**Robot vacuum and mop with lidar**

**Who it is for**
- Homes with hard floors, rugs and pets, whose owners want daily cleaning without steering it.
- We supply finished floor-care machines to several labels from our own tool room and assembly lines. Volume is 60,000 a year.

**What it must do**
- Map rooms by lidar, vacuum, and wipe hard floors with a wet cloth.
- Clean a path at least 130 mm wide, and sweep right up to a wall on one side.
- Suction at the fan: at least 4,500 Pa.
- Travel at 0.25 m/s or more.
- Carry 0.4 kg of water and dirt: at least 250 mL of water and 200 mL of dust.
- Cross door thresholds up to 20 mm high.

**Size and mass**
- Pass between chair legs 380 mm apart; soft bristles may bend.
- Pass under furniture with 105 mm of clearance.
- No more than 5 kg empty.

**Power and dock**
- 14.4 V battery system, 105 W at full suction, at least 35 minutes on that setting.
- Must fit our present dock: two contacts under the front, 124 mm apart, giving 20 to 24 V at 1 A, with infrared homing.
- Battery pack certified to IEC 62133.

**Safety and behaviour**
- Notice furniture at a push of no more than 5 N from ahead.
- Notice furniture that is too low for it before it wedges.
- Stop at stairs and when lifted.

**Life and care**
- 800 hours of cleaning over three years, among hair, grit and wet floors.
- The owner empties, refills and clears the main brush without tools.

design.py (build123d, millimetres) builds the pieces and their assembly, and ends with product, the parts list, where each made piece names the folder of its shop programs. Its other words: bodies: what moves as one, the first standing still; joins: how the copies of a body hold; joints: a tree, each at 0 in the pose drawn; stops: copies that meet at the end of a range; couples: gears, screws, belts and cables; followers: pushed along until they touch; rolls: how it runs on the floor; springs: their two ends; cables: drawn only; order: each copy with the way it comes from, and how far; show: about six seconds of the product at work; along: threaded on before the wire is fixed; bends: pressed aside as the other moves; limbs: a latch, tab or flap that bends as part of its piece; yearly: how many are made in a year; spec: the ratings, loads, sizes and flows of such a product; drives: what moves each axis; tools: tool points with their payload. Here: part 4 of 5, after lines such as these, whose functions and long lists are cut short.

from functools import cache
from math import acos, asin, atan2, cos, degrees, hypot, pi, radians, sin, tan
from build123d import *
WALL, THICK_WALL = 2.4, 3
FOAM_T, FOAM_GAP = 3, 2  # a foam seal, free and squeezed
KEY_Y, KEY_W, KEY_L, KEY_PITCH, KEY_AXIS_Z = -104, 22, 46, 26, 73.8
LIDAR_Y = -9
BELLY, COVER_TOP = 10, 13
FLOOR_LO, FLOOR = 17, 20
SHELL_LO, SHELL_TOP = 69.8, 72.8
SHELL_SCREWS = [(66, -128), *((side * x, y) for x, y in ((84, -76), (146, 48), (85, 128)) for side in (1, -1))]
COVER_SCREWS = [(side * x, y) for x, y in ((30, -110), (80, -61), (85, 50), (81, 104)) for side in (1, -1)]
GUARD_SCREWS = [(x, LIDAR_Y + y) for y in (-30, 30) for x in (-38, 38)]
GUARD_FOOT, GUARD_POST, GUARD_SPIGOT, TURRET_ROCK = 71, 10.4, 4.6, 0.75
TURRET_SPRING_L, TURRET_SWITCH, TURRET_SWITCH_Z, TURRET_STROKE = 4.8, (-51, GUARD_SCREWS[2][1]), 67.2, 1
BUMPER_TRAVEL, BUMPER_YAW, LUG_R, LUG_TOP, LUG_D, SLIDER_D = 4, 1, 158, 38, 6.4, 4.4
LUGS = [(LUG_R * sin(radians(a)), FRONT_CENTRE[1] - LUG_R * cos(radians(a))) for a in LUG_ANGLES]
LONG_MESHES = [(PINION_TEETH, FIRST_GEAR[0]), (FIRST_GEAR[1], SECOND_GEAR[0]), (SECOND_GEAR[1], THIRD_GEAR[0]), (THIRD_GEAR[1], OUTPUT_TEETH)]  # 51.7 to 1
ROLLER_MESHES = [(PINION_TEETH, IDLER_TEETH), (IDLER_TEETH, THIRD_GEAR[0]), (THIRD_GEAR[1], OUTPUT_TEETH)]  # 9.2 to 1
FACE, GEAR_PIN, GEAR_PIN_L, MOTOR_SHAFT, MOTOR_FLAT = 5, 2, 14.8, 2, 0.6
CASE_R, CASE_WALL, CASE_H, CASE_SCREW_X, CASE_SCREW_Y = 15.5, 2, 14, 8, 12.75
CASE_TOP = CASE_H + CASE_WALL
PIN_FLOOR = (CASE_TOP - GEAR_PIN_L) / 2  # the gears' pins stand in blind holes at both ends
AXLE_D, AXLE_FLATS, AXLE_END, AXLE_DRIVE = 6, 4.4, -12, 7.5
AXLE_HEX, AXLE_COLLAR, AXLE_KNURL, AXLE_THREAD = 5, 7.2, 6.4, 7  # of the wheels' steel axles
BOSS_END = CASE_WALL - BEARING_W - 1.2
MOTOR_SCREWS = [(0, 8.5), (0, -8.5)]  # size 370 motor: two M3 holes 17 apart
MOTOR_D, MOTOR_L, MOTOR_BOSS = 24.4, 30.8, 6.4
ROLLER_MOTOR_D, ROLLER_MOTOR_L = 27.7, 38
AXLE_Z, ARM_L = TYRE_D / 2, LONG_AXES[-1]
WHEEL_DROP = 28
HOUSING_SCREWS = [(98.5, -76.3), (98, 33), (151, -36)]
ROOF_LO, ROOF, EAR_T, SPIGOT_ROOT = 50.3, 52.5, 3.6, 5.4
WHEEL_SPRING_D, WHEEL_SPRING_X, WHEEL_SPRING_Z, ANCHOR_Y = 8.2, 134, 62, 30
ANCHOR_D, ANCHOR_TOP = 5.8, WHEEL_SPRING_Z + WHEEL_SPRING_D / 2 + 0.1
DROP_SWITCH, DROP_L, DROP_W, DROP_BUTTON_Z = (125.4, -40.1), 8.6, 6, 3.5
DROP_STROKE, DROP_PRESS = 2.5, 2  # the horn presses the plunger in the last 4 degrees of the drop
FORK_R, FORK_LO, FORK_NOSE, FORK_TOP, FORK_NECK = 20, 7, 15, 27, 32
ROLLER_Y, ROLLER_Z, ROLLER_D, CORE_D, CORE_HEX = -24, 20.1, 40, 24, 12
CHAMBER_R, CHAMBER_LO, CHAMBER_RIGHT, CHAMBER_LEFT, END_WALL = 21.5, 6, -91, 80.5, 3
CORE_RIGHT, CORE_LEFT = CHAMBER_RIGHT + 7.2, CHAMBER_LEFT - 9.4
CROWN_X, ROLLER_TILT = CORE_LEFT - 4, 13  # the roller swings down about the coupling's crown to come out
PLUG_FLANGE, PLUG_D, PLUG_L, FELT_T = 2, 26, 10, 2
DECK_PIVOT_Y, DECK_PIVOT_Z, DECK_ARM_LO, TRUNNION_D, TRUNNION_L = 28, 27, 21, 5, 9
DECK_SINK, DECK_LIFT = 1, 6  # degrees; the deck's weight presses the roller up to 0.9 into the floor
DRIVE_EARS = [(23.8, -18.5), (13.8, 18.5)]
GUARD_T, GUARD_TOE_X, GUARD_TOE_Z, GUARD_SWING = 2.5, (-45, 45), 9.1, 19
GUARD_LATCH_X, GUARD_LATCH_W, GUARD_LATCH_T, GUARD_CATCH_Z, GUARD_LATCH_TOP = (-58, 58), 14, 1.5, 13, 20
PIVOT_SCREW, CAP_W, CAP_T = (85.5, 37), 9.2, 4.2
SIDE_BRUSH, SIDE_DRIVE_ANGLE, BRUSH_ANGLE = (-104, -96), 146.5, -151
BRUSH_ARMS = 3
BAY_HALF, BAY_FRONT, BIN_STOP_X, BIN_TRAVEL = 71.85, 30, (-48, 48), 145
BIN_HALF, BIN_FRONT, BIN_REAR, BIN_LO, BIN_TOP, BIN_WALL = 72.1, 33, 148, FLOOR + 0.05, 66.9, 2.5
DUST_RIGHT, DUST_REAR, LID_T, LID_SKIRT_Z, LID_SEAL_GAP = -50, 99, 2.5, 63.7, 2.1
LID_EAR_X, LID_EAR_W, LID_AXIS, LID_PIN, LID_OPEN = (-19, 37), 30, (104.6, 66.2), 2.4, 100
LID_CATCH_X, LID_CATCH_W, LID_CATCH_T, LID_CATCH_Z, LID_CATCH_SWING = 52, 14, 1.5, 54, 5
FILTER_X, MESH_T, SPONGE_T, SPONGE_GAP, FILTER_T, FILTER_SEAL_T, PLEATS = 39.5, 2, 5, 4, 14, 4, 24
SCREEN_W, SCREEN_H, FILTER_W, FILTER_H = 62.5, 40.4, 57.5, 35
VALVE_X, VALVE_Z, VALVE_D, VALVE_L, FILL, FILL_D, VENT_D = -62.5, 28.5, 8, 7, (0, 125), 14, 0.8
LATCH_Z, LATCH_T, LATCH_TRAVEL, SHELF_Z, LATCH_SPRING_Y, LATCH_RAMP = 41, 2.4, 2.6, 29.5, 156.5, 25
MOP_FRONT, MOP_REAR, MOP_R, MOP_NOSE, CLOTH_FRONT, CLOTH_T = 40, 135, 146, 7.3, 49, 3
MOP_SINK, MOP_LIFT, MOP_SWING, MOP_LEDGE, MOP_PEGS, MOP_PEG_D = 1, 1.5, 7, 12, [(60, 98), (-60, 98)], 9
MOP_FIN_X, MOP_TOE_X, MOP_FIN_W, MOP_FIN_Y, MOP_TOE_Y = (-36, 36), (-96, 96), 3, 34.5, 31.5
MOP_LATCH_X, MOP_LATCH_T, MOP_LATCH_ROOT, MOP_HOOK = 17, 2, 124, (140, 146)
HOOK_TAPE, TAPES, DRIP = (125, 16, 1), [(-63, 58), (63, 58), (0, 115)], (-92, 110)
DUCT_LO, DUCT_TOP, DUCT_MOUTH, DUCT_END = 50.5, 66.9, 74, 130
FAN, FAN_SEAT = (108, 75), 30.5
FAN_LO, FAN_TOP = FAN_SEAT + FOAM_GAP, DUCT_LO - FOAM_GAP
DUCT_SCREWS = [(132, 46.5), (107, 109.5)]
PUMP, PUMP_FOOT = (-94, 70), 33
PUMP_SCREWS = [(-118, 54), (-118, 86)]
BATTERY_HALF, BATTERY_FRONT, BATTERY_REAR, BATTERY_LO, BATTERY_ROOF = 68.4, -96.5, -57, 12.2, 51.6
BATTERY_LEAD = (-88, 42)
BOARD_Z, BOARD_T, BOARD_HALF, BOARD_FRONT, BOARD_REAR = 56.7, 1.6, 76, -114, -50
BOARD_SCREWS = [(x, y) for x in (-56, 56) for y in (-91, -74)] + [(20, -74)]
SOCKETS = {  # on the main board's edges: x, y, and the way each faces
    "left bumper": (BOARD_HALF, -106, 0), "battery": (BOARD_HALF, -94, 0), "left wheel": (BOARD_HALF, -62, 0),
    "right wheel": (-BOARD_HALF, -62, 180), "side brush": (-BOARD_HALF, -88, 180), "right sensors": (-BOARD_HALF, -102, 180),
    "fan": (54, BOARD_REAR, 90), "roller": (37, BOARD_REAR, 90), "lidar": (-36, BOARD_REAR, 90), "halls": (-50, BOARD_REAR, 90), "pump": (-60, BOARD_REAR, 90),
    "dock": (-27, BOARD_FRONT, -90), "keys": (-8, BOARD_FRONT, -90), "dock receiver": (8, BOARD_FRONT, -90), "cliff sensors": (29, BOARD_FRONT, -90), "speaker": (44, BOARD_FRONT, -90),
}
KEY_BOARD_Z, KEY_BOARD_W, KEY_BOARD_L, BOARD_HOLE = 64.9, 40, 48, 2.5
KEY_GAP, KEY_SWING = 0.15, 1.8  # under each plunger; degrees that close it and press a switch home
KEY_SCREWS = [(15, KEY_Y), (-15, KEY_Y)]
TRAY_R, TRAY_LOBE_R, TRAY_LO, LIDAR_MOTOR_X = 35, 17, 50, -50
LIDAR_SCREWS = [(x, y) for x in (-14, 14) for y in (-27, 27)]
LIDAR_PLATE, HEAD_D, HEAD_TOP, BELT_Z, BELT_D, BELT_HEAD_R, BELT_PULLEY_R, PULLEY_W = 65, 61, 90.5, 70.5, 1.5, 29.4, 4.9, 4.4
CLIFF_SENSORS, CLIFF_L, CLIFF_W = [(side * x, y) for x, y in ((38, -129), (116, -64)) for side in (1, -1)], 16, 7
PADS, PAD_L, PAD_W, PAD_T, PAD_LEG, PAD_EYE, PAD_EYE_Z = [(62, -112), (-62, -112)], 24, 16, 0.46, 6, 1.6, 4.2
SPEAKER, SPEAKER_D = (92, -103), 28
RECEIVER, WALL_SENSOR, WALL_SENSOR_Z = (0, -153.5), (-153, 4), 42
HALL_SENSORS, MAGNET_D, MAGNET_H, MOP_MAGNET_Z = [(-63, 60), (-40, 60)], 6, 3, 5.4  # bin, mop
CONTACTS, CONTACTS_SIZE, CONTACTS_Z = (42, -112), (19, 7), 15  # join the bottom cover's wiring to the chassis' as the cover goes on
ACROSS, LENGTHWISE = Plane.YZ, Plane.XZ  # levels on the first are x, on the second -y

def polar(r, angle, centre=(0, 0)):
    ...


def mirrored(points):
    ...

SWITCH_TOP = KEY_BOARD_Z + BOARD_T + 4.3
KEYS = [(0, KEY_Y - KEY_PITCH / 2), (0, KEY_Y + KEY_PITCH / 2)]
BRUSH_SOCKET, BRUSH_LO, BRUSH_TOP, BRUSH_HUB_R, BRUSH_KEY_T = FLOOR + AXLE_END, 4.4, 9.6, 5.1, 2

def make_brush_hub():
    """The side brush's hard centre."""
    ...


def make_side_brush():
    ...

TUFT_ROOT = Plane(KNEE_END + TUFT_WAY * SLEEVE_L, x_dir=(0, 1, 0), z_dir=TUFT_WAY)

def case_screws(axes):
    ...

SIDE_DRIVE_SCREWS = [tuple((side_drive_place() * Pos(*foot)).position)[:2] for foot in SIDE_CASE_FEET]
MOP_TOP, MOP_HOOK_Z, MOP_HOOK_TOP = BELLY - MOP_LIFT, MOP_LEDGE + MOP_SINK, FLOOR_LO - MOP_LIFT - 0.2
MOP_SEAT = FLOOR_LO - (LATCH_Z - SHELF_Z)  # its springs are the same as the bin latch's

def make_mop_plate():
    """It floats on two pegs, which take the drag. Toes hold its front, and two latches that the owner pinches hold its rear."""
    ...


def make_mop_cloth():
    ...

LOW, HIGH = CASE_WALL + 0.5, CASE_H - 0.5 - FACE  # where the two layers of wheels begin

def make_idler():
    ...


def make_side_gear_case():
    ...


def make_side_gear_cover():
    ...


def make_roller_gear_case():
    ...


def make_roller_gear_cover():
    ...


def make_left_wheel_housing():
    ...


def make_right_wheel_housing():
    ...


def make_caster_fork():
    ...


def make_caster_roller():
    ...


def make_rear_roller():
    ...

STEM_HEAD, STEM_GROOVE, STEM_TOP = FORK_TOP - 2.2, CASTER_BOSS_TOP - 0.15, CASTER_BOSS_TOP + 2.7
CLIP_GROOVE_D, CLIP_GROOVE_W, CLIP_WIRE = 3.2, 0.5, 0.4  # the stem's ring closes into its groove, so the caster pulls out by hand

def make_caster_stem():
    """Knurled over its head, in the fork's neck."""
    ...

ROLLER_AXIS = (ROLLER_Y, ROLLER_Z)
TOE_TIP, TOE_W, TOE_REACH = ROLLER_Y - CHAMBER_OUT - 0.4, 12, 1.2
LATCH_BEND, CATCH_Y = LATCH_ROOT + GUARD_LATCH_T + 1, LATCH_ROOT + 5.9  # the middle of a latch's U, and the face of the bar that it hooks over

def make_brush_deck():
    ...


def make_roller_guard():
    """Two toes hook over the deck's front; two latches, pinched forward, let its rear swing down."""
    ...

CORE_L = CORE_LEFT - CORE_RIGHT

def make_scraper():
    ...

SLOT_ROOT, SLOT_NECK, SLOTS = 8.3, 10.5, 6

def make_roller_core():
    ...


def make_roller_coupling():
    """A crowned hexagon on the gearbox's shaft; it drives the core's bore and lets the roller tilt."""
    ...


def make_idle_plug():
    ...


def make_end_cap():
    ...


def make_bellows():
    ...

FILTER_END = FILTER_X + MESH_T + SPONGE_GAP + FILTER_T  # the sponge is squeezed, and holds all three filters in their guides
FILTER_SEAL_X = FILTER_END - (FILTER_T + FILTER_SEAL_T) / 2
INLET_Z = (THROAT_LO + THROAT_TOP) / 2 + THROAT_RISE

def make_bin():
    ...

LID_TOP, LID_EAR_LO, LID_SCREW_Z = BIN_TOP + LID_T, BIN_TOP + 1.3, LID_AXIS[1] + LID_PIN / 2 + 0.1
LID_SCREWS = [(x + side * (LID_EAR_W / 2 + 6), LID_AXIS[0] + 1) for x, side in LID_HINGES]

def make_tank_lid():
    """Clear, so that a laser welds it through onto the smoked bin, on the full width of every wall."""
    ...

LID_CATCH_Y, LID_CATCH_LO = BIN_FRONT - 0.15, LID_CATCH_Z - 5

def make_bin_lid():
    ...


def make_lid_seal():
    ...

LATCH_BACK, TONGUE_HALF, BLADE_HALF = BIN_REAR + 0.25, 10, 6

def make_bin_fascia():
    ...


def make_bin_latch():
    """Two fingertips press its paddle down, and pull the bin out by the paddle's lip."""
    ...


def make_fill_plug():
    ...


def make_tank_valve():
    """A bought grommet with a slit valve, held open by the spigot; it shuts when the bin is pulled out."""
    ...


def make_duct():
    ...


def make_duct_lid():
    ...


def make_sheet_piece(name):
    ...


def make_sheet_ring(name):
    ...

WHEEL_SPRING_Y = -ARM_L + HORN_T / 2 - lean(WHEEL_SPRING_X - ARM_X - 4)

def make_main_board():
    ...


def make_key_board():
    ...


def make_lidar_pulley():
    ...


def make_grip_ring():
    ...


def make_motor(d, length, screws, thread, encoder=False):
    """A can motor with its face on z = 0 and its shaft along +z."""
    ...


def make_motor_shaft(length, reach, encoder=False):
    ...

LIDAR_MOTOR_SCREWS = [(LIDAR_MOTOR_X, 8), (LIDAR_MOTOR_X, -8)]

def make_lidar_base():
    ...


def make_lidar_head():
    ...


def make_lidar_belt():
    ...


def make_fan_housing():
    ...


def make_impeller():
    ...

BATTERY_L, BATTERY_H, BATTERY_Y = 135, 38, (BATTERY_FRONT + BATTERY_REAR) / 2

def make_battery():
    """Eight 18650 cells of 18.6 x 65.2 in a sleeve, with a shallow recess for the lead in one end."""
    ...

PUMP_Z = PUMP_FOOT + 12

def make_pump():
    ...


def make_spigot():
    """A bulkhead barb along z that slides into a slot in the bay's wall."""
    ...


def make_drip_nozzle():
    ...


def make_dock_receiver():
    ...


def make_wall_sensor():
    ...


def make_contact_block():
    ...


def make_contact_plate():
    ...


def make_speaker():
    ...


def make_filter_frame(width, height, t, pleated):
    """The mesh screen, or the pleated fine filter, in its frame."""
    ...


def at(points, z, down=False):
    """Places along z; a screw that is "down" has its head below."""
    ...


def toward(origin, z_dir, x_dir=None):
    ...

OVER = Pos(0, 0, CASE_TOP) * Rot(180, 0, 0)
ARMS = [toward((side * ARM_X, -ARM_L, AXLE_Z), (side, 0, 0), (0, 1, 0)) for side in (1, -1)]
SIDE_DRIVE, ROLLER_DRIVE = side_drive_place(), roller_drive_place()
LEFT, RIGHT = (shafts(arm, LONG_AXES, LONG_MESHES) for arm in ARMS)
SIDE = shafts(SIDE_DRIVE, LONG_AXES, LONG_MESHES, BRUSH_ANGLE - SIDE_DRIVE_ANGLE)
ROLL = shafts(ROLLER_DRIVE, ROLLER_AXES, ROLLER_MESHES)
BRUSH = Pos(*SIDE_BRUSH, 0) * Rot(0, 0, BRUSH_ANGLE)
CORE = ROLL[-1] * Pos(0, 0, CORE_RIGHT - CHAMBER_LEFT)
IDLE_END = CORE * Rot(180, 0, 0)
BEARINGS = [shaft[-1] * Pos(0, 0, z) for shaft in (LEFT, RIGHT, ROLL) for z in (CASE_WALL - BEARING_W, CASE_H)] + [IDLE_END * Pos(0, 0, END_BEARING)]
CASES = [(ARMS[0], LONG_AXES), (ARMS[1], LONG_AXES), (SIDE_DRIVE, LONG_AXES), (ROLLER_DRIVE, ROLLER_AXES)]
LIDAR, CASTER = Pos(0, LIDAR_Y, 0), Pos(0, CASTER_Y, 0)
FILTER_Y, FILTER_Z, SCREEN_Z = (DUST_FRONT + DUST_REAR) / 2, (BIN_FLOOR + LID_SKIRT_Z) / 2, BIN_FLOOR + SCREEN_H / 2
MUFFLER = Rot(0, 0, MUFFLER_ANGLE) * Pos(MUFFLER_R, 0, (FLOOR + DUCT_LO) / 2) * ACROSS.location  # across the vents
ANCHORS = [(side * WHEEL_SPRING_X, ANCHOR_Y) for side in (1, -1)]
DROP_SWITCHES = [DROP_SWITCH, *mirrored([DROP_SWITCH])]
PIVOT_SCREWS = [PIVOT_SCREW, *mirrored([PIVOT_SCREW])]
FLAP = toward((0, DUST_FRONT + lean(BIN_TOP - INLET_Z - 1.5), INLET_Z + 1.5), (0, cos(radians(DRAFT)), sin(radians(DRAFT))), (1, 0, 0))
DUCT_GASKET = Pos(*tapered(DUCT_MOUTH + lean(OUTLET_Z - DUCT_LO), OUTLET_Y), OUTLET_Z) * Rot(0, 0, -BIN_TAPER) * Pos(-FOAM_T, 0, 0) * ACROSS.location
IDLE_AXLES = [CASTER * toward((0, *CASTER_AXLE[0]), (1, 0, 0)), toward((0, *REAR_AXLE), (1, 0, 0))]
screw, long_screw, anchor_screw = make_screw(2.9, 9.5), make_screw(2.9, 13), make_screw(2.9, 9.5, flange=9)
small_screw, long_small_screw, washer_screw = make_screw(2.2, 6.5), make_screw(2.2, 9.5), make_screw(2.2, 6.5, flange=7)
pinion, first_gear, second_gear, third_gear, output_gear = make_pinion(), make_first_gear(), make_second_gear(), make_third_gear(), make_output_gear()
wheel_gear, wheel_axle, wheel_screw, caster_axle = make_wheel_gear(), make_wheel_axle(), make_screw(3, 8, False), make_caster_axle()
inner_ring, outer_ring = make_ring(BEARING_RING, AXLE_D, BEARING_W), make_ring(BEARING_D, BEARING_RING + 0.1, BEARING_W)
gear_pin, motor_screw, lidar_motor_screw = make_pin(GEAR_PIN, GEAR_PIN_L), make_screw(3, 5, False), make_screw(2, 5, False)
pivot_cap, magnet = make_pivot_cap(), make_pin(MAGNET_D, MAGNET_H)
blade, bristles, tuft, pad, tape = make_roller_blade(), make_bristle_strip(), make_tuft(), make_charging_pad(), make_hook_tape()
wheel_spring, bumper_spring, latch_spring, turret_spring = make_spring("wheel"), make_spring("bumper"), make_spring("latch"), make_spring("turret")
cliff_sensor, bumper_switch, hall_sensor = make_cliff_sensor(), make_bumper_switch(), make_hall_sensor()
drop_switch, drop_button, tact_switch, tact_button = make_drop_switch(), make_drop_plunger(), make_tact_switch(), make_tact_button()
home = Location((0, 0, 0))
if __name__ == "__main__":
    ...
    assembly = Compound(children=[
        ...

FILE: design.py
        home * make_left_wheel_housing(),  # Left wheel housing-1
        home * make_right_wheel_housing(),  # Right wheel housing-1
        *[place * screw for place in at(HOUSING_SCREWS + mirrored(HOUSING_SCREWS), AXLE_Z + EAR_T)],  # Housing screw
        *[toward((x, WHEEL_SPRING_Y, WHEEL_SPRING_Z), (0, 1, 0)) * wheel_spring for x, _ in ANCHORS],  # Wheel spring
        *[place * anchor_screw for place in at(ANCHORS, ANCHOR_TOP)],  # Anchor screw
        *[place * drop_switch for place in at(DROP_SWITCHES, ROOF)],  # Drop switch
        *[place * drop_button for place in at(DROP_SWITCHES, ROOF)],  # Drop switch button
        *[place * pinion for place in (LEFT[0], RIGHT[0], SIDE[0] * Pos(0, 0, 2 * LOW + FACE + 0.2) * Rot(180, 0, 0), ROLL[0])],  # Pinion
        *[shaft[1] * first_gear for shaft in (LEFT, RIGHT, SIDE)],  # First gear
        *[shaft[2] * OVER * second_gear for shaft in (LEFT, RIGHT, SIDE)],  # Second gear
        *[shaft[-2] * third_gear for shaft in (LEFT, RIGHT, SIDE, ROLL)],  # Third gear
        ROLL[1] * make_idler(),  # Idler-1
        *[shaft[-1] * wheel_gear for shaft in (LEFT, RIGHT)],  # Wheel gear
        *[shaft[-1] * wheel_axle for shaft in (LEFT, RIGHT)],  # Wheel axle
        *[shaft[-1] * output_gear for shaft in (SIDE, ROLL)],  # Output gear
        *[case * Pos(x, 0, PIN_FLOOR) * gear_pin for case, axes in CASES for x in axes[1:-1]],  # Gear pin
        *[case * place * small_screw for case, axes in CASES for place in at(case_screws(axes), CASE_TOP)],  # Case screw
        *[case * place * motor_screw for case in (*ARMS, SIDE_DRIVE * OVER, ROLLER_DRIVE) for place in at(MOTOR_SCREWS, CASE_WALL)],  # Motor screw
        *[place * inner_ring for place in BEARINGS],  # Inner ring
        *[place * outer_ring for place in BEARINGS],  # Outer ring
        SIDE_DRIVE * make_side_gear_case(),  # Side gear case-1
        SIDE_DRIVE * make_side_gear_cover(),  # Side gear cover-1
        SIDE_DRIVE * OVER * make_motor(MOTOR_D, MOTOR_L, MOTOR_SCREWS, 3),  # Side motor-1
        SIDE[0] * OVER * make_motor_shaft(MOTOR_L, CASE_TOP - LOW),  # Side motor shaft-1
        *[place * long_small_screw for place in at(SIDE_DRIVE_SCREWS, FLOOR_LO, True)],  # Side drive screw
        BRUSH * make_brush_hub(),  # Brush hub-1
        BRUSH * make_side_brush(),  # Side brush-1
        *[BRUSH * Rot(0, 0, 360 * k / BRUSH_ARMS) * tuft for k in range(BRUSH_ARMS)],  # Bristle tuft
        at([SIDE_BRUSH], BRUSH_SOCKET - 1.8, True)[0] * small_screw,  # Brush screw-1
        CASTER * make_caster_fork(),  # Caster fork-1
        CASTER * make_caster_stem(),  # Caster stem-1
        CASTER * Pos(0, 0, STEM_GROOVE + CLIP_GROOVE_W / 2) * make_grip_ring(),  # Stem clip-1
        IDLE_AXLES[0] * make_caster_roller(),  # Caster roller-1
        IDLE_AXLES[1] * make_rear_roller(),  # Rear roller-1
        *[place * caster_axle for place in IDLE_AXLES],  # Caster axle
        home * make_brush_deck(),  # Brush deck-1
        home * make_roller_guard(),  # Roller guard-1
        toward((CORE_RIGHT, ROLLER_Y + 19, CHAMBER_LO - GUARD_T), (1, 0, 0), (0, 1, 0)) * make_scraper(),  # Scraper-1
        CORE * make_roller_core(),  # Roller core-1
        *[CORE * Rot(0, 0, 360 * k / SLOTS) * blade for k in range(0, SLOTS, 2)],  # Roller blade
        *[CORE * Rot(0, 0, 360 * k / SLOTS) * bristles for k in range(1, SLOTS, 2)],  # Bristle strip
        CORE * Pos(0, 0, CORE_L) * make_sheet_ring("roller ring"),  # Roller ring-1
        ROLL[-1] * make_roller_coupling(),  # Roller coupling-1
        ROLL[-1] * Pos(0, 0, AXLE_END - 1.8) * Rot(180, 0, 0) * small_screw,  # Coupling screw-1
        ROLL[-1] * Pos(0, 0, BOSS_END) * Rot(180, 0, 0) * make_sheet_ring("felt washer"),  # Felt washer-1
        IDLE_END * make_idle_plug(),  # Idle plug-1
        IDLE_END * Pos(0, 0, PLUG_FLANGE) * make_sheet_ring("felt ring"),  # Felt ring-1
        BEARINGS[-1] * make_end_cap(),  # End cap-1
        ROLLER_DRIVE * make_roller_gear_case(),  # Roller gear case-1
        ROLLER_DRIVE * make_roller_gear_cover(),  # Roller gear cover-1
        ROLLER_DRIVE * make_motor(ROLLER_MOTOR_D, ROLLER_MOTOR_L, MOTOR_SCREWS, 3),  # Roller motor-1
        ROLL[0] * make_motor_shaft(ROLLER_MOTOR_L, 8),  # Roller motor shaft-1
        *[ROLLER_DRIVE * place * small_screw for place in at(DRIVE_EARS, CASE_WALL)],  # Roller drive screw
        *[place * pivot_cap for place in at(PIVOT_SCREWS, DECK_PIVOT_Z)],  # Pivot cap
        *[place * long_screw for place in at(PIVOT_SCREWS, DECK_PIVOT_Z + CAP_T)],  # Pivot screw
        home * make_bellows(),  # Bellows-1
        home * make_bin(),  # Bin-1
        home * make_tank_lid(),  # Tank lid-1
        home * make_bin_lid(),  # Bin lid-1

        *[place * washer_screw for place in at(LID_SCREWS, LID_SCREW_Z)],  # Lid screw
        Pos(0, 0, BIN_TOP - FOAM_T) * make_lid_seal(),  # Lid seal-1
        toward((0, BIN_FRONT, INLET_Z), (0, -1, 0), (1, 0, 0)) * make_sheet_piece("inlet gasket"),  # Inlet gasket-1
        home * make_bin_fascia(),  # Bin fascia-1
        home * make_bin_latch(),  # Bin latch-1
        Pos(0, LATCH_SPRING_Y, SHELF_Z) * latch_spring,  # Latch spring-1
        Pos(*FILL, BIN_TOP) * make_fill_plug(),  # Fill plug-1
        toward((VALVE_X, BIN_FRONT, VALVE_Z), (0, 1, 0)) * make_tank_valve(),  # Tank valve-1
        FLAP * make_sheet_piece("inlet flap"),  # Inlet flap-1
        Pos(FILTER_X, FILTER_Y, SCREEN_Z) * ACROSS.location * make_filter_frame(SCREEN_W, SCREEN_H, MESH_T, False),  # Mesh filter-1
        Pos(FILTER_X + MESH_T - (SPONGE_T - SPONGE_GAP) / 2, FILTER_Y, SCREEN_Z) * ACROSS.location * make_sheet_piece("sponge filter"),  # Sponge filter-1
        Pos(FILTER_END - FILTER_T, FILTER_Y, FILTER_Z) * ACROSS.location * make_filter_frame(FILTER_W, FILTER_H, FILTER_T, True),  # Fine filter-1
        Pos(FILTER_SEAL_X, FILTER_Y, FILTER_Z) * ACROSS.location * make_sheet_piece("filter seal"),  # Filter seal-1
        *[place * magnet for place in (Pos(*HALL_SENSORS[0], BIN_LO), Pos(*HALL_SENSORS[1], MOP_MAGNET_Z))],  # Magnet
        *[place * hall_sensor for place in (Pos(*HALL_SENSORS[0], FLOOR_LO) * Rot(180, 0, 0), Pos(*HALL_SENSORS[1], FLOOR_LO - 1.2))],  # Hall sensor
        Pos(*FAN, 0) * make_fan_housing(),  # Fan-1
        Pos(*FAN, 0) * make_impeller(),  # Impeller-1
        Pos(*FAN, FAN_LO - FOAM_T) * make_sheet_ring("fan mount"),  # Fan mount-1
        Pos(*FAN, FAN_TOP) * make_sheet_ring("fan gasket"),  # Fan gasket-1
        home * make_duct(),  # Duct-1
        home * make_duct_lid(),  # Duct lid-1
        DUCT_GASKET * make_sheet_piece("duct gasket"),  # Duct gasket-1
        *[place * screw for place in at(DUCT_SCREWS, DUCT_LO + WALL)],  # Duct screw
        MUFFLER * make_sheet_piece("muffler"),  # Muffler-1
        home * make_pump(),  # Pump-1
        *[place * screw for place in at(PUMP_SCREWS, PUMP_FOOT + 2.4)],  # Pump screw
        toward((VALVE_X, BAY_FRONT, VALVE_Z), (0, 1, 0), (1, 0, 0)) * make_spigot(),  # Water spigot-1
        Pos(*DRIP, 0) * make_drip_nozzle(),  # Drip nozzle-1
        home * make_mop_plate(),  # Mop plate-1
        *[place * latch_spring for place in at(MOP_PEGS, MOP_SEAT)],  # Mop spring
        *[place * tape for place in at(TAPES, CLOTH_T)],  # Hook tape
        home * make_mop_cloth(),  # Mop cloth-1
        LIDAR * make_lidar_base(),  # Lidar base-1
        LIDAR * make_lidar_head(),  # Lidar head-1
        Pos(LIDAR_MOTOR_X, LIDAR_Y, LIDAR_PLATE) * make_motor(MOTOR_D, 12.3, [(0, y) for _, y in LIDAR_MOTOR_SCREWS], 2),  # Lidar motor-1
        Pos(LIDAR_MOTOR_X, LIDAR_Y, LIDAR_PLATE) * make_motor_shaft(12.3, BELT_Z + PULLEY_W / 2 - LIDAR_PLATE),  # Lidar motor shaft-1
        Pos(LIDAR_MOTOR_X, LIDAR_Y, BELT_Z) * make_lidar_pulley(),  # Lidar pulley-1
        Pos(0, LIDAR_Y, BELT_Z) * make_lidar_belt(),  # Lidar belt-1
        *[LIDAR * place * lidar_motor_screw for place in at(LIDAR_MOTOR_SCREWS, LIDAR_PLATE + 2.5)],  # Lidar motor screw
        *[LIDAR * place * long_small_screw for place in at(LIDAR_SCREWS, TRAY_LO, True)],  # Lidar screw
        Pos(0, BATTERY_Y, BATTERY_LO) * make_battery(),  # Battery-1
        Pos(0, BATTERY_Y, BATTERY_ROOF - 2) * make_sheet_piece("battery pad"),  # Battery pad-1
        Pos(0, 0, BOARD_Z) * make_main_board(),  # Main board-1
        *[place * small_screw for place in at(BOARD_SCREWS, BOARD_Z + BOARD_T)],  # Board screw
        Pos(0, 0, KEY_BOARD_Z) * make_key_board(),  # Key board-1
        *[place * small_screw for place in at(KEY_SCREWS, KEY_BOARD_Z, True)],  # Key screw
        *[place * tact_switch for place in at(KEYS, KEY_BOARD_Z + BOARD_T)],  # Key switch
        *[place * tact_button for place in at(KEYS, KEY_BOARD_Z + BOARD_T)],  # Key switch button
        *[place * cliff_sensor for place in at(CLIFF_SENSORS, COVER_TOP)],  # Cliff sensor
        *[place * pad for place in at(PADS, BELLY - PAD_T)],  # Charging pad
        Pos(*CONTACTS, FLOOR) * Rot(0, 0, 90) * make_contact_block(),  # Contact block-1
        Pos(*CONTACTS, 0) * Rot(0, 0, 90) * make_contact_plate(),  # Contact plate-1
        Pos(*RECEIVER, FLOOR) * make_dock_receiver(),  # Dock receiver-1
        Pos(*WALL_SENSOR, FLOOR) * Rot(0, 0, 90) * make_wall_sensor(),  # Wall sensor-1
        Pos(*SPEAKER, FLOOR) * make_speaker(),  # Speaker-1
    ])


# The product
def some(name, *numbers):
    return [f"{name}-{n}" for n in numbers]


def many(name, count, first=1):
    return some(name, *range(first, first + count))


def made(material, finish, *names, **more):
    return {name: {"folder": name.lower().replace(" ", "_"), "material": material, "finish": finish, **more} for name in names}


def bought(what, *names, **more):
    return {name: {"bought": what, **more} for name in names}


def motor(what, name, grams, screws=MOTOR_SCREWS, thread=(3, 0.5)):
    threads = [{"male": False, "d": thread[0], "pitch": thread[1], "from": [x, y, 0], "to": [x, y, -4]} for x, y in screws]
    return {**bought(what, name, finish="zinc steel", material="steel", grams=grams - 1, threads=threads), **bought(what, name + " shaft", finish="steel", material="steel", grams=1 if grams > 50 else 0.5)}


def spot(place):
    return [round(v, 3) for v in place.position]


def way(place, x=0, y=0, z=1):
    return [round(v, 4) for v in (place * Pos(x, y, z)).position - place.position]


def put(copies, source=None, travel=40, **more):
    return {"put": copies if isinstance(copies, list) else [copies], **({"from": source, "travel": travel} if source else {}), **more}


def group(name, *steps):
    return {"group": name, "steps": list(steps)}


def hinge(name, on, place, axis=None, **more):
    return {"name": name, "type": "hinge", "on": on, "moves": name, "at": spot(place), "axis": axis or way(place), **more}


def slide(name, on, point, axis, travel, **more):
    return {"name": name, "type": "slide", "on": on, "moves": name, "at": list(point), "axis": axis, "range": travel, **more}


def limb(name, copy, spans, root, axis, angle):
    """A latch that bends: what lies in the spans of x, y and z turns about its root."""
    return {"name": name, "of": copy, "box": [[min(span) for span in spans], [max(span) for span in spans]], "at": list(root), "axis": axis, "range": [0, angle]}


def tapping(d, length, pitch):
    return {"finish": "zinc steel", "material": "steel", "threads": [{"male": True, "d": d, "pitch": -pitch, "from": [0, 0, 0], "to": [0, 0, -length]}]}


def bearing(n):
    return [f"Inner ring-{n}", f"Outer ring-{n}"]


UP, DOWN, LEFTWARD, RIGHTWARD, FORWARD, BACK = [0, 0, 1], [0, 0, -1], [1, 0, 0], [-1, 0, 0], [0, -1, 0], [0, 1, 0]
BLACK, INNER_BLACK, SMOKED = "#222224 plastic", "#2c2c2e plastic", "clear"

# The four gear trains: driven joint, the body that carries it, shafts, meshes, motor, gears from the motor on, steel axle, case, cover, pins, bearings
GEARS = ("Pinion", "First gear", "Second gear", "Third gear")
TRAINS = [
    ("left wheel", "left arm", LEFT, LONG_MESHES, "Wheel motor-1", [*(f"{gear}-1" for gear in GEARS), "Wheel gear-1"], "Wheel axle-1", "Left arm-1", "Arm cover-1", many("Gear pin", 3), (1, 2)),
    ("right wheel", "right arm", RIGHT, LONG_MESHES, "Wheel motor-2", [*(f"{gear}-2" for gear in GEARS), "Wheel gear-2"], "Wheel axle-2", "Right arm-1", "Arm cover-2", many("Gear pin", 3, 4), (3, 4)),
    ("side brush", "frame", SIDE, LONG_MESHES, "Side motor-1", [*(f"{gear}-3" for gear in GEARS), "Output gear-1"], None, "Side gear case-1", "Side gear cover-1", many("Gear pin", 3, 7), ()),
    ("roller", "brush deck", ROLL, ROLLER_MESHES, "Roller motor-1", ["Pinion-4", "Idler-1", "Third gear-4", "Output gear-2"], None, "Roller gear case-1", "Roller gear cover-1", many("Gear pin", 2, 10), (5, 6)),
]

bodies = {
    "frame": ["Chassis-1"],
    "bumper": ["Bumper-1", "Front window-1", "Bumper strip-1", *many("Strip screw", 6)],
    "turret": ["Turret guard-1", "Cap insert-1"],
    "turret switch": ["Turret switch button-1"],
    "left arm": [],
    "right arm": [],
    "left wheel": ["Wheel hub-1", "Tyre-1", "Wheel axle-1", "Wheel screw-1"],
    "right wheel": ["Wheel hub-2", "Tyre-2", "Wheel axle-2", "Wheel screw-2"],
    "caster": ["Caster fork-1", "Caster stem-1", "Stem clip-1", "Caster axle-1"],
    "caster roller": ["Caster roller-1"],
    "rear roller": ["Rear roller-1"],
    "mop": ["Mop plate-1", "Mop cloth-1", "Magnet-2", *many("Hook tape", len(TAPES)), *many("Mop spring", 2)],
    "brush deck": ["Brush deck-1", "Roller guard-1", "Scraper-1", "End cap-1", "Outer ring-7", "Felt washer-1", *many("Roller drive screw", 2)],
    "roller": ["Roller core-1", "Roller ring-1", "Roller coupling-1", "Coupling screw-1", "Idle plug-1", "Inner ring-7", "Felt ring-1", *many("Roller blade", 3), *many("Bristle strip", 3)],
    "side brush": ["Brush hub-1", "Side brush-1", "Brush screw-1", *many("Bristle tuft", BRUSH_ARMS)],
    "lidar": ["Lidar head-1"],
    "lidar motor": ["Lidar motor shaft-1", "Lidar pulley-1"],
    "fan": ["Impeller-1"],
    "bin": ["Bin-1", "Tank lid-1", "Bin fascia-1", "Fill plug-1", "Tank valve-1", "Inlet flap-1", "Mesh filter-1", "Sponge filter-1", "Fine filter-1", "Magnet-1", "Latch spring-1", "Filter seal-1", "Inlet gasket-1", *many("Lid screw", 2)],
    "bin lid": ["Bin lid-1", "Lid seal-1"],
    "bin latch": ["Bin latch-1"],
    "keys": ["Key pad-1"],
    "power key": ["Key switch button-1"],
    "home key": ["Key switch button-2"],
    "left drop switch": ["Drop switch button-1"],
    "right drop switch": ["Drop switch button-2"],
}

joints = [
    # the bumper floats: a blow from ahead slides it onto both switches, and one on a flank yaws it onto that side's
    {**slide("bumper", "frame", (0, LUGS[0][1], FLOOR), BACK, {"slide": [0, BUMPER_TRAVEL], "turn": [-BUMPER_YAW, BUMPER_YAW]}, after={"bumper.slide": 2.2}), "type": "turn-slide", "about": UP},
    hinge("turret", "frame", Pos(0, GUARD_SCREWS[0][1], (GUARD_FOOT + SHELL_TOP) / 2), RIGHTWARD, range=[0, TURRET_ROCK]),
    slide("turret switch", "frame", (*TURRET_SWITCH, GUARD_FOOT), DOWN, [0, TURRET_STROKE]),
    hinge("left arm", "frame", ARMS[0], RIGHTWARD, range=[0, WHEEL_DROP], lifted=True),
    hinge("right arm", "frame", ARMS[1], RIGHTWARD, range=[0, WHEEL_DROP], lifted=True),
    hinge("caster", "frame", CASTER * Pos(0, 0, FORK_NECK)),
    hinge("caster roller", "caster", IDLE_AXLES[0]),
    hinge("rear roller", "frame", IDLE_AXLES[1]),
    slide("mop", "frame", (0, MOP_PEGS[0][1], BELLY), UP, [-MOP_SINK, MOP_LIFT], lifted=True),  # its springs press it on the floor, and down to its stops as the robot is lifted
    hinge("brush deck", "frame", Pos(0, DECK_PIVOT_Y, DECK_PIVOT_Z), RIGHTWARD, range=[-DECK_SINK, DECK_LIFT], holds_by="load", lifted=True),  # it rides on its roller, and sinks to its stop as the robot is lifted
    hinge("lidar", "frame", LIDAR * Pos(0, 0, BELT_Z)),
    hinge("lidar motor", "frame", Pos(LIDAR_MOTOR_X, LIDAR_Y, BELT_Z)),
    hinge("fan", "frame", Pos(*FAN, FAN_LO), DOWN),
    slide("bin", "frame", (0, DUST_REAR, FLOOR), BACK, [0, BIN_TRAVEL], comes_out=True, after={"bin latch": LATCH_TRAVEL}),
    slide("bin latch", "bin", (0, LATCH_BACK, LATCH_Z), DOWN, [0, LATCH_TRAVEL]),
    hinge("bin lid", "bin", Pos(0, *LID_AXIS), RIGHTWARD, range=[0, LID_OPEN], after={"bin latch": LATCH_TRAVEL, "bin": BIN_TRAVEL, "lid catch": LID_CATCH_SWING}, holds_by=["Bin lid-1", "Bin-1"]),
    hinge("keys", "frame", Pos(0, KEY_Y, KEY_AXIS_Z), LEFTWARD, range=[-KEY_SWING, KEY_SWING], holds_by="hand"),  # the two switches' domes bring it back
    *(slide(name, "frame", (*key, SWITCH_TOP), DOWN, [0, 0.3]) for name, key in zip(("power key", "home key"), KEYS)),
    *(slide(f"{side} drop switch", "frame", (x, y, ROOF + DROP_BUTTON_Z), BACK, [0, DROP_STROKE]) for side, (x, y) in zip(("left", "right"), DROP_SWITCHES)),
]

limbs = [
    limb("lid catch", "Bin lid-1", ((LID_CATCH_X - LID_CATCH_W, LID_CATCH_X + LID_CATCH_W), (BIN_FRONT - 6, BIN_FRONT + 0.5), (LID_CATCH_LO - 1, BIN_TOP - 0.2)), (LID_CATCH_X, LID_CATCH_Y - LID_CATCH_T / 2, BIN_TOP - 0.2), RIGHTWARD, LID_CATCH_SWING),
    *(limb(f"{name} guard latch", "Roller guard-1", ((x - GUARD_LATCH_W, x + GUARD_LATCH_W), (LATCH_BEND, CATCH_Y + 2), (0, GUARD_LATCH_TOP + 3)), (x, LATCH_BEND, GUARD_LATCH_TOP + GUARD_LATCH_T), RIGHTWARD, 9) for name, x in zip(("right", "left"), GUARD_LATCH_X)),
    *(limb(f"{name} mop latch", "Mop plate-1", ((side * (MOP_LATCH_X - 2.5), side * (MOP_LATCH_X + 2.5)), (MOP_LATCH_ROOT + 1, MOP_HOOK[1] + 1), (CLOTH_T, FLOOR_LO)), (side * MOP_LATCH_X, MOP_LATCH_ROOT + 1, MOP_NOSE), [0, 0, side], 4.5) for name, side in (("left", 1), ("right", -1))),
]

couples = [{"follows": "lidar motor", "drive": "lidar", "between": ["Lidar pulley-1", "Lidar head-1"], "belt": "Lidar belt-1"}]
joins, gearboxes = [], []
for k, (name, carrier, places, meshes, can, gears, axle, case, cover, pins, rings) in enumerate(TRAINS):
    shaft, axis = can.replace("-", " shaft-"), way(places[0])
    stages = [f"{name} motor", *(f"{name} gear {i}" for i in range(1, len(meshes))), name]
    motor_screws, cover_screws = many("Motor screw", 2, 2 * k + 1), many("Case screw", 4, 4 * k + 1)
    bodies[carrier] += [case, cover, can, *pins, *motor_screws, *cover_screws, *some("Outer ring", *rings)]
    bodies[name] += [gears[-1], *some("Inner ring", *rings)]
    bodies.update({stages[0]: [shaft, gears[0]], **{stage: [gear] for stage, gear in zip(stages[1:-1], gears[1:-1])}})
    joints += [hinge(stage, carrier, place * Pos(0, 0, LOW), UP if name == "side brush" else LEFTWARD) for stage, place in zip(stages, places)]
    couples += [{"follows": stages[i], "drive": stages[i + 1], "ratio": -follower / driver, "between": [gears[i], gears[i + 1]]} for i, (driver, follower) in list(enumerate(meshes))[::-1]]
    joins.append([gears[0], shaft, "press"])
    joins += [join for n, seat in zip(rings, (case, cover)) for join in ([f"Outer ring-{n}", seat, "press"], [f"Inner ring-{n}", axle or gears[-1], "press"])]
    against = [-v for v in axis]
    in_turn = [gears[1], gears[3], gears[2], gears[4]] if len(gears) == 5 else gears[1:]
    if axle:
        joins.append([gears[-1], axle, "press"])
        gearboxes.append(group(f"{name} axle", put(axle), put(gears[-1], axis, 20)))
        in_turn[-1] = f"@{name} axle"
    if rings:
        gearboxes += [
            group(f"{name} cover", put(cover), put(bearing(rings[1]), against, 10)),
            group(f"{name} drive", put(case), put(bearing(rings[0]), axis, 20), put(pins, axis, 20), put([can, shaft], against), put(motor_screws, axis, 20), put(gears[0], axis, 20), *(put(gear, axis) for gear in in_turn), put(f"@{name} cover", axis, 15), put(cover_screws, axis, 15)),
        ]
    else:
        gearboxes += [
            group(f"{name} cover", put(cover), put([can, shaft], axis, 20), put(motor_screws, against, 15), put(gears[0], against, 15)),
            group(f"{name} drive", put(case), put(pins, axis, 20), *(put(gear, axis) for gear in in_turn), put(f"@{name} cover", axis, 20), put(cover_screws, axis, 15)),
        ]

joins += [
    ["Front window-1", "Bumper-1", "glue"],
    ["Deck-1", "Top shell-1", "snap"],
    ["Centre panel-1", "Deck-1", "glue"],
    ["Cap insert-1", "Turret guard-1", "glue"],
    *([f"Tyre-{n}", f"Wheel hub-{n}", "overmould"] for n in (1, 2)),
    ["Turret switch-1", "Top shell-1", "snap"],
    ["Drop switch-1", "Left wheel housing-1", "snap"],
    ["Drop switch-2", "Right wheel housing-1", "snap"],
    ["Side brush-1", "Brush hub-1", "overmould"],
    *([copy, "Side brush-1", "glue"] for copy in many("Bristle tuft", BRUSH_ARMS)),
    ["Caster stem-1", "Caster fork-1", "press"],
    ["Caster axle-1", "Caster fork-1", "press"],
    ["Caster axle-2", "Bottom cover-1", "press"],
    ["Stem clip-1", "Caster stem-1", "snap"],
    ["Roller guard-1", "Brush deck-1", "snap"],
    ["Scraper-1", "Roller guard-1", "glue"],
    *([end, "Roller core-1", "glue"] for end in ("Roller ring-1", "Idle plug-1")),
    ["Felt washer-1", "Roller gear case-1", "glue"],
    ["Felt ring-1", "Idle plug-1", "glue"],
    ["Inner ring-7", "Idle plug-1", "press"],
    ["Outer ring-7", "End cap-1", "press"],
    ["Bellows-1", "Chassis-1", "glue"],  # by its flange; its neck is stretched over the deck's throat and moves with it
    ["Tank lid-1", "Bin-1", "weld"],  # by laser, through the clear lid; each tank is leak-tested
    ["Bin fascia-1", "Bin-1", "weld"],
    ["Lid seal-1", "Bin lid-1", "glue"],
    ["Filter seal-1", "Fine filter-1", "glue"],
    ["Inlet gasket-1", "Bin-1", "glue"],
    ["Fill plug-1", "Tank lid-1", "press"],
    ["Tank valve-1", "Bin-1", "press"],
    ["Inlet flap-1", "Bin-1", "glue"],  # along its top edge only; the air bends it open
    ["Magnet-1", "Bin-1", "glue"],
    ["Magnet-2", "Mop plate-1", "glue"],
    ["Speaker-1", "Chassis-1", "glue"],
    ["Fan mount-1", "Fan-1", "glue"],
    ["Fan gasket-1", "Fan-1", "glue"],
    ["Muffler-1", "Chassis-1", "glue"],
    ["Duct lid-1", "Duct-1", "weld"],
    ["Duct gasket-1", "Duct-1", "glue"],
    *([copy, "Mop plate-1", "glue"] for copy in many("Mop spring", 2)),
    *(join for tape in many("Hook tape", len(TAPES)) for join in ([tape, "Mop plate-1", "glue"], [tape, "Mop cloth-1", "sew"])),  # the hook half is glued and the loop half sewn, so the cloth peels off for washing
    ["Lidar pulley-1", "Lidar motor shaft-1", "press"],
    ["Battery pad-1", "Chassis-1", "glue"],
    *([copy, "Key board-1", "solder"] for copy in many("Key switch", 2)),
    *([copy, "Chassis-1", "snap"] for copy in [*many("Bumper switch", 2), "Dock receiver-1", "Wall sensor-1", "Contact block-1"]),
    *([copy, "Chassis-1", "glue"] for copy in [*many("Hall sensor", 2), "Water spigot-1", "Drip nozzle-1"]),
    *([copy, "Bottom cover-1", "snap"] for copy in many("Cliff sensor", 4)),
    *([copy, "Bottom cover-1", "glue"] for copy in [*many("Charging pad", 2), "Contact plate-1"]),
]

order = [
    *gearboxes,
    *(step for n, side, out, inward in ((1, "left", LEFTWARD, RIGHTWARD), (2, "right", RIGHTWARD, LEFTWARD)) for step in (
        group(f"{side} tyre", put(f"Wheel hub-{n}"), put(f"Tyre-{n}", out, 20)),  # moulded over the hub, not pushed on
        group(f"{side} module", put(f"@{side} wheel drive"), put(f"@{side} tyre", inward, 20), put(f"Wheel screw-{n}", inward, 15)),
    )),
    group("caster", put("Caster fork-1"), put("Caster stem-1", DOWN, 45), put("Stem clip-1", RIGHTWARD, 8), put("Caster roller-1", DOWN, 30), put("Caster axle-1", LEFTWARD)),
    group("roller", put("Roller core-1"), put(many("Roller blade", 3) + many("Bristle strip", 3), LEFTWARD, CORE_L + 5), put("Roller ring-1", LEFTWARD, 15), put("Idle plug-1", RIGHTWARD, 15),
          put("Felt ring-1", RIGHTWARD, 10), put(bearing(7), RIGHTWARD, 10), put("End cap-1", RIGHTWARD, 10)),
    group("guard", put("Roller guard-1"), put("Scraper-1", DOWN, 10)),
    group("roller module", put("@roller drive"), put("Felt washer-1", RIGHTWARD, 15), put("Roller coupling-1", RIGHTWARD, 15), put("Coupling screw-1", RIGHTWARD, 15)),
    group("brush deck", put("Brush deck-1"), put("@roller module", LEFTWARD, 45), put(many("Roller drive screw", 2), LEFTWARD, 25), put("Bellows-1", BACK, 10)),
    group("side brush", put("Brush hub-1"), put("Side brush-1", DOWN, 15),  # moulded over the hub, not pushed on
          *(put(f"Bristle tuft-{k + 1}", way(BRUSH * Rot(0, 0, 360 * k / BRUSH_ARMS) * TUFT_ROOT.location), 10) for k in range(BRUSH_ARMS))),
    group("fan", put(["Fan-1", "Impeller-1"]), put("Fan mount-1", DOWN, 15), put("Fan gasket-1", UP, 5)),
    group("duct", put("Duct-1"), put("Duct lid-1", UP, 10), put("Duct gasket-1", way(DUCT_GASKET, z=-1), 5)),
    group("bumper", put("Bumper-1"), put("Front window-1", BACK, 10)),
    group("lidar", put(["Lidar base-1", "Lidar head-1"]), put(["Lidar motor-1", "Lidar motor shaft-1"], DOWN, 15), put(many("Lidar motor screw", 2), UP, 10), put("Lidar pulley-1", UP, 10), put("Lidar belt-1", in_place="wound")),
    group("key board", put("Key board-1"), *(put([f"Key switch-{n}", f"Key switch button-{n}"], UP, 10) for n in (1, 2))),
    group("top", put("Top shell-1"), put(["Turret switch-1", "Turret switch button-1"], DOWN, 15), put("@lidar", UP, 30), put(many("Lidar screw", 4), DOWN, 15), put(many("Turret spring", 2), UP, 10),
          put("Turret guard-1", UP, 30), put(many("Guard screw", 4), UP, 15), put("Cap insert-1", UP, 5), put("@key board", DOWN, 20), put(many("Key screw", 2), DOWN, 15)),
    group("bottom", put("Bottom cover-1"), put([*many("Cliff sensor", 4), "Contact plate-1"], UP, 15), put(many("Charging pad", 2), DOWN, 10), put("Rear roller-1", DOWN, 15), put("Caster axle-2", LEFTWARD, 25)),
    group("mop", put("Mop plate-1"), put(["Magnet-2", *many("Mop spring", 2)], UP, 15), put(many("Hook tape", len(TAPES)), DOWN, 5), put("Mop cloth-1", DOWN, 5)),
    group("latch", put("Bin latch-1"), put("Latch spring-1", DOWN, 10)),
    group("fascia", put("Bin fascia-1"), put("@latch", FORWARD, 25)),
    group("filter", put("Fine filter-1"), put("Filter seal-1", LEFTWARD, 10)),
    group("lid", put("Bin lid-1"), put("Lid seal-1", DOWN, 5)),
    group("bin", put("Bin-1"), put("Magnet-1", DOWN, 5), put("Inlet gasket-1", FORWARD, 5), put("Tank valve-1", FORWARD, 10), put("Inlet flap-1", path=[[0, 3, 0], [0, 0, 45]]), put("Tank lid-1", UP, 10), put("Fill plug-1", UP, 10), put("@fascia", BACK, 20),
          put("Mesh filter-1", UP, 50), put("@filter", UP, 50), put("Sponge filter-1", UP, 50), put("@lid", UP, 25), put(many("Lid screw", 2), UP, 15)),
    put("Chassis-1"),
    put([*many("Bumper switch", 2), "Dock receiver-1", "Wall sensor-1", "Contact block-1", "Speaker-1", "Water spigot-1", "Drip nozzle-1"], UP, 55), put(many("Hall sensor", 2), DOWN, 15),
    put("@side brush drive", UP, 50), put(many("Side drive screw", 2), DOWN, 15),
    put("@brush deck", UP, 70), put(many("Pivot cap", 2), path=[[0, 0, 3], [0, 8, 0], [0, 0, 45]]), put(many("Pivot screw", 2), UP, 45),
    put("@left module", UP, 70), put("@right module", UP, 70),
    put(["Left wheel housing-1", "Right wheel housing-1"], UP, 45), put(many("Housing screw", 6), UP), *(put([f"Drop switch-{n}", f"Drop switch button-{n}"], UP, 20) for n in (1, 2)), put(many("Wheel spring", 2), UP, 20), put(many("Anchor screw", 2), UP, 15),  # the springs are stretched on by their hooks
    put("@fan", UP, 50), put("Muffler-1", UP, 50), put("@duct", UP, 30), put(many("Duct screw", 2), UP, 25), put("Pump-1", UP), put(many("Pump screw", 2), UP),
    put("Main board-1", UP, 20), put(many("Board screw", len(BOARD_SCREWS)), UP, 15),
    put("@bumper", UP, 60), put(many("Bumper spring", 2), UP, 55), put("Bumper strip-1", DOWN, 25), put(many("Strip screw", 6), DOWN, 20),
    put("@bin", BACK, BIN_TRAVEL),
    put("@top", UP, 50), put(many("Shell screw", len(SHELL_SCREWS)), UP, 35),  # its leads are plugged in first, on their service loops
    put("Key pad-1", UP, 10), put("Deck-1", UP, 35), put("Centre panel-1", UP, 25),
    put("Battery pad-1", DOWN, 45), put("Battery-1", DOWN, 45), put("@bottom", DOWN, 25), put(many("Cover screw", len(COVER_SCREWS)), DOWN, 20),
    # what the owner takes off for cleaning
    put("@roller", turn={"at": [CROWN_X, *ROLLER_AXIS], "axis": FORWARD, "angle": ROLLER_TILT}, path=[[round(-10 * cos(radians(ROLLER_TILT)), 2), 0, round(-10 * sin(radians(ROLLER_TILT)), 2)], [0, 0, -45]]),
    put("@guard", turn={"at": [0, TOE_TIP, GUARD_TOE_Z], "axis": RIGHTWARD, "angle": GUARD_SWING}, path=[[0, -1.4, 0], [0, 0, -25]]),
    put("@caster", DOWN, 50), put("@side brush", DOWN, 20), put("Brush screw-1", DOWN, 15),
    put("@mop", turn={"at": [0, MOP_FIN_Y, MOP_HOOK_Z], "axis": RIGHTWARD, "angle": MOP_SWING}, path=[[0, 3.6, 0], [0, 0, -20]]),
]


def lead(d, finish, *points, start="frame"):
    """A cable through points; the first lies on the body "start"."""
    ways = [(Vector(points[min(k + 1, len(points) - 1)]) - Vector(points[max(k - 1, 0)])).normalized() for k in range(len(points))]
    return {"d": d, "finish": finish, "through": [["frame" if k else start, list(point), [round(v, 3) for v in heading]] for k, (point, heading) in enumerate(zip(points, ways))]}


def pair(d, finish, *points, start="frame"):
    """A lead of two cores side by side, d wide in all: the black one is the return, the other the supply."""
    core, across, offsets = round(0.55 * d, 1), None, []
    for k in range(len(points)):
        heading = (Vector(points[min(k + 1, len(points) - 1)]) - Vector(points[max(k - 1, 0)])).normalized()
        across = (heading.cross(Vector(UP)) if across is None else across - heading * across.dot(heading)).normalized()
        offsets.append(across * core / 2)
    return [lead(core, colour, *([round(v, 1) for v in Vector(point) + offset * side] for point, offset in zip(points, offsets)), start=start) for side, colour in ((1, finish), (-1, DARK))]


def plug(name, along=0):
    """The last two points of a lead: in front of a socket on the main board, and in it."""
    x, y, facing = SOCKETS[name]
    x, y = polar(along, facing + 90, (x, y))
    depth = 9 if name in ("battery", "fan", "roller") else 3
    return [(*polar(out, facing, (x, y)), BOARD_Z + BOARD_T + 2.6) for out in (7, -depth)]


def flip(side, *points):
    return [(side * x, y, z) for x, y, z in points]


RED, DARK, GREY, YELLOW, TUBE = "#b8281e plastic", "black plastic", "#9a9a9a plastic", "#d8b020 plastic", "clear"
PLENUM = (COVER_TOP + FLOOR_LO) / 2


def service_loop(z, more):
    """150 mm and more of slack beside the lidar's tray: the shell's leads are plugged in while it is held aside."""
    return [(-79 + more, -14, z), (-80 + more, 4, z), (-87, 12 + more, z), (-95 - more, 4, z), (-95 - more, -20, z), (-84, -36 - more, z), (-64, -41, 63), (-48, -39.5, 61.5), (-41, -39.5, 61)]


def past_caster(y):
    """The way across the bottom cover, between the battery and the caster."""
    return [(-24, y, PLENUM), (0, y, PLENUM), (24, y, PLENUM)]


# Rails
#   VBAT  14.4 V (12 to 16.8), 7.3 A when cleaning at full suction, 12.3 A for the moment of a stall: battery pack with its own
#         protection and thermistor, through fuse F1 (12 A)
#   DOCK  20 to 24 V, 1 A: the two pads, the contact block and a 2 A fuse to the BQ24650 charger (16.76 V, 1 A), which needs no controller
#   VM    VBAT through the cut-off switch, which the controller holds on; the power key, drop switches and cliff sensors stop the drives
#   +5V   step-down converter, 1.5 A, fed through the soft power switch (40 uA when off) or by the dock: lidar, its motor, speaker amplifier
#   +3V3  regulator, 0.6 A: controller, Wi-Fi, gyroscope, sensors, keys
# Loads and inputs
#   wheel motors (1.3 A stalled)   one DRV8870 each, which also brakes; encoder and drop switch share the socket "left wheel" or "right wheel"
#   roller motor (4 A stalled, on a 10 A plug), side motor (0.8 A)   a MOSFET, a diode and a shunt each; the controller stops a jammed brush
#   pump (0.15 A, pulsed down to 12 V), lidar motor (0.1 A)   a MOSFET and a diode each
#   fan (4.5 A)   its own driver; PWM and speed on the socket "fan"
#   cliff, bumper, turret, wall, dock and Hall sensors, lidar data, keys   inputs of the controller; their sockets are named below
cables = [
    *pair(3.2, RED, (BATTERY_L / 2 - 1, *BATTERY_LEAD), (82, -88, 41), (98, -84, 41), (110, -84, 48), (107, -88, 58), (95, -93, 60.9), *plug("battery")),  # with slack to lower the pack and unplug it
    *(core for side, name in ((1, "left"), (-1, "right")) for core in pair(2.4, YELLOW, *flip(side, (89.5, -ARM_L, 45), (90, -59, 51), (88, -60, 58)), *plug(f"{name} wheel"), start=f"{name} arm")),
    *(core for side, name in ((1, "left"), (-1, "right")) for core in pair(1.4, GREY, *flip(side, (DROP_SWITCH[0] - DROP_L / 2, DROP_SWITCH[1], 57), (113, -42, 57), (102, -47, 58), (91, -54, 60.5)), *plug(f"{name} wheel", 6 * side))),
    *pair(2, RED, (41, 1.5, 41.7), (40.6, -2, 48), (41, -12, 56), (40, -28, 60.5), *plug("roller"), start="brush deck"),
    *pair(2.8, RED, (99.5, 54.7, 26), (96, 47.5, 28), (90, 44, 38), (82, 37, 52), (79, 28, 62), (73, 18, 67.5), (66, 0, 67.5), (57, -26, 63), *plug("fan")),
    *pair(1.8, RED, (-62.8, -123.3, 68), (-68, -124, 67), (-76, -122, 61), (-88, -110, 57), (-91, -96, 59), *plug("side brush")),
    *pair(1.6, RED, (-134, 70, 45), (-140, 68, 47), (-139, 60, 53), (-122, 47, 55), (-102, 42, 55.5), (-94, 30, 57), (-88, 12, 58), (-73, -26, 58), *plug("pump")),
    *(core for first in ([(-67.5, 60, PLENUM)], [(-44.5, 60, 14.6), (-52, 64, PLENUM), (-63, 66, PLENUM)]) for core in pair(1.4, GREY, *first, (-77, 62, PLENUM), (-84, 62, 18.5), (-84, 61, 27), (-81, 52, 40), (-81, 34, 52), (-78, 8, 56), (-68, -26, 57), (-55, -36, 59), *plug("halls"))),
    *pair(1.6, GREY, (0, -151, 50), (1, -145, 51), (5, -135, 57), *plug("dock receiver")),
    *pair(1.4, RED, (92, -103, 26), (91, -104, 35), (80, -112, 45), (62, -120, 52), (53, -129, 57), (45, -128, 60), *plug("speaker")),
    *pair(1.4, GREY, (121.5, -85.4, 30), (121.5, -86, 37), (116, -95, 46), (98, -106, 57), *plug("left bumper")),
    *pair(1.4, GREY, (-121.5, -85.4, 30), (-121.5, -86, 37), (-116, -92, 46), (-98, -103, 56), *plug("right sensors", 2)),

    *pair(1.4, GREY, (-153, 0, 47), (-153, -3, 52), (-150, -18, 56), (-146, -42, 56), (-141.5, -62, 55.5), (-131, -78, 55.5), (-110, -94, 56), (-96, -99, 59), *plug("right sensors", -2)),
    # on the top shell
    *pair(1.8, GREY, (-20, -24, 60), (-28, -27, 60), (-36, -33, 60), (-45, -37, 63), (-56, -35, 66), (-71, -29, 66.5), *service_loop(66.5, -1), *plug("lidar", -2)),
    *pair(1.4, RED, (-46, -20.5, 58), (-42, -26, 58), (-41, -32, 58), (-48, -36, 60), (-58, -34, 63.5), (-71, -28, 64.5), *service_loop(64.5, 0), *plug("lidar", 3)),
    *pair(1.4, GREY, (TURRET_SWITCH[0] - DROP_L / 2, TURRET_SWITCH[1], 63), (-66, 21, 63), (-84, 20, 63), *service_loop(62.5, 3)[3:], *plug("lidar", -5)),
    *pair(1.4, GREY, (0, KEY_Y - KEY_BOARD_L / 2 + 2, 68), (1, -133, 67.6), (9, -139, 66), (30, -139, 65), (48, -136, 64), (54, -130, 64), (48, -125, 65), (25, -132, 63), (2, -135, 62), (-7, -130, 61), *plug("keys")),
    # in the bottom cover, to its contact plate; and from the contact block on
    *pair(1.4, GREY, (CONTACTS[0], -125.5, 14.2), (CONTACTS[0], -121.5, 14.2)),
    *pair(1.4, GREY, (108, -65, PLENUM), (97, -72, PLENUM), (82, -86, PLENUM), (71, -98, PLENUM), (58, -99.5, PLENUM), (48, -99.5, PLENUM), (44, -102.5, 14.2)),
    *pair(1.4, GREY, (-42, -125.5, PLENUM), (-42, -112, PLENUM), (-37, -102, PLENUM), *past_caster(-99.3), (35, -99.5, PLENUM), (40, -102.5, 14.2)),
    *pair(1.4, GREY, (-108, -65, PLENUM), (-97, -72, PLENUM), (-82, -86, PLENUM), (-71, -96.5, PLENUM), (-56, -97.5, PLENUM), *past_caster(-97.5), (37, -98, PLENUM), (42, -102.5, 14.2)),
    lead(1.4, RED, (50, -112, 14), (45.5, -112, 14)),
    lead(1.4, DARK, (-50, -112, 14), (-45, -109, 14.5), (-37, -103, PLENUM), *past_caster(-101.1), (33, -101.8, PLENUM), (38.5, -105, 14.2)),
    *pair(1.8, GREY, (CONTACTS[0], -116, 26), (41.5, -118, 34), (39, -123, 46), (33, -128, 56), *plug("cliff sensors")),
    *pair(2.4, RED, (CONTACTS[0], -107, 26), (40.5, -107, 36), (31, -110, 48), (8, -116, 50), (-8, -127, 52), (-19, -133, 56), (-26, -129, 60), *plug("dock")),
    lead(4, TUBE, (VALVE_X, BAY_FRONT - 9, VALVE_Z), (VALVE_X - 1, 13, VALVE_Z + 2), (-71, 6, 37), (-85, 10, 42), (-93, 26, 44), (PUMP[0], 42, PUMP_Z), (PUMP[0], PUMP[1] - 17, PUMP_Z)),
    lead(4, TUBE, (PUMP[0], PUMP[1] + 17, PUMP_Z), (PUMP[0], 97, PUMP_Z), (-92.5, 107, 40), (*DRIP, 31), (*DRIP, FLOOR + 5)),
]

product = {
    "name": "Lidar robot vacuum and mop",
    "yearly": 60000,
    "pieces": {
        **made("PC-ABS", BLACK, "Top shell", "Bumper"),
        **made("PC", BLACK, "Bin fascia"),
        **made("PC-ABS", "#38383a plastic", "Deck"),
        **made("ABS", "#2a2a2c plastic", "Centre panel"),
        **made("PC-ABS", "#1c1c1e plastic", "Bumper strip", "Chassis", "Bottom cover", "Turret guard"),
        **made("PC", "#141416 plastic", "Key pad"),
        **made("PC", "#2e2e32 plastic", "Front window"),
        **made("aluminium 5052-H32", "#f2b48e anodised aluminium", "Cap insert"),
        **made("PC-ABS", INNER_BLACK, "Left wheel housing", "Right wheel housing", "Brush deck", "Duct", "Duct lid", "Mop plate"),
        **made("ABS", INNER_BLACK, "Roller core", "Roller ring", "Idle plug", "End cap"),
        **made("PC-ABS", "#55585c plastic", "Roller guard"),
        **made("PC", SMOKED, "Bin", "Tank lid", "Bin lid"),  # the bin is tinted so that it takes up the welding laser's light
        **made("PA6-GF30", INNER_BLACK, "Left arm", "Right arm", "Arm cover", "Side gear case", "Side gear cover", "Roller gear case", "Roller gear cover", "Pivot cap", "Caster fork", "Wheel hub", "Brush hub"),
        **made("acetal (POM)", "white plastic", "Pinion", "Second gear", "Roller coupling", "Caster roller", "Rear roller", "Lidar pulley"),
        **made("acetal (POM)", "#d9822b plastic", "Bin latch"),
        **made("PA6", "#e6dfc8 plastic", "First gear", "Idler"),
        **made("PA6-GF30", "#b9b29a plastic", "Third gear", "Wheel gear", "Output gear"),  # the last mesh bears 58 N with a wheel stalled
        **made("TPE", "#333335 plastic", "Tyre"),
        **made("TPE", "#d9822b plastic", "Roller blade"),
        **made("TPU", "#38383a plastic", "Side brush"),
        **made("rubber EPDM", "black rubber", "Bellows", "Scraper", "Inlet flap"),
        **made("silicone", "#3c78c8 plastic", "Fill plug"),
        **made("foam", "#3a3a3a plastic", "Duct gasket", "Inlet gasket", "Lid seal", "Filter seal", "Fan gasket", "Fan mount", "Muffler", "Battery pad", "Sponge filter"),
        **made("felt", "#bdbdb8 plastic", "Felt ring", "Felt washer"),
        **made("fabric", "#8fa3b8 plastic", "Mop cloth"),
        **made("brass C260", "nickel", "Charging pad"),
        **made("cold-heading steel C10C", "zinc steel", "Caster stem", "Caster axle"),
        **made("cold-heading steel C10C", "zinc steel", "Wheel axle", threads=[{"male": False, "d": 3, "pitch": 0.5, "from": [0, 0, AXLE_END], "to": [0, 0, AXLE_END + AXLE_THREAD]}]),
        **made("stainless steel 304", "steel", "Wheel spring", "Bumper spring", "Latch spring", "Turret spring"),
        **made("stainless steel 304", "steel", "Mop spring", folder="latch_spring"),
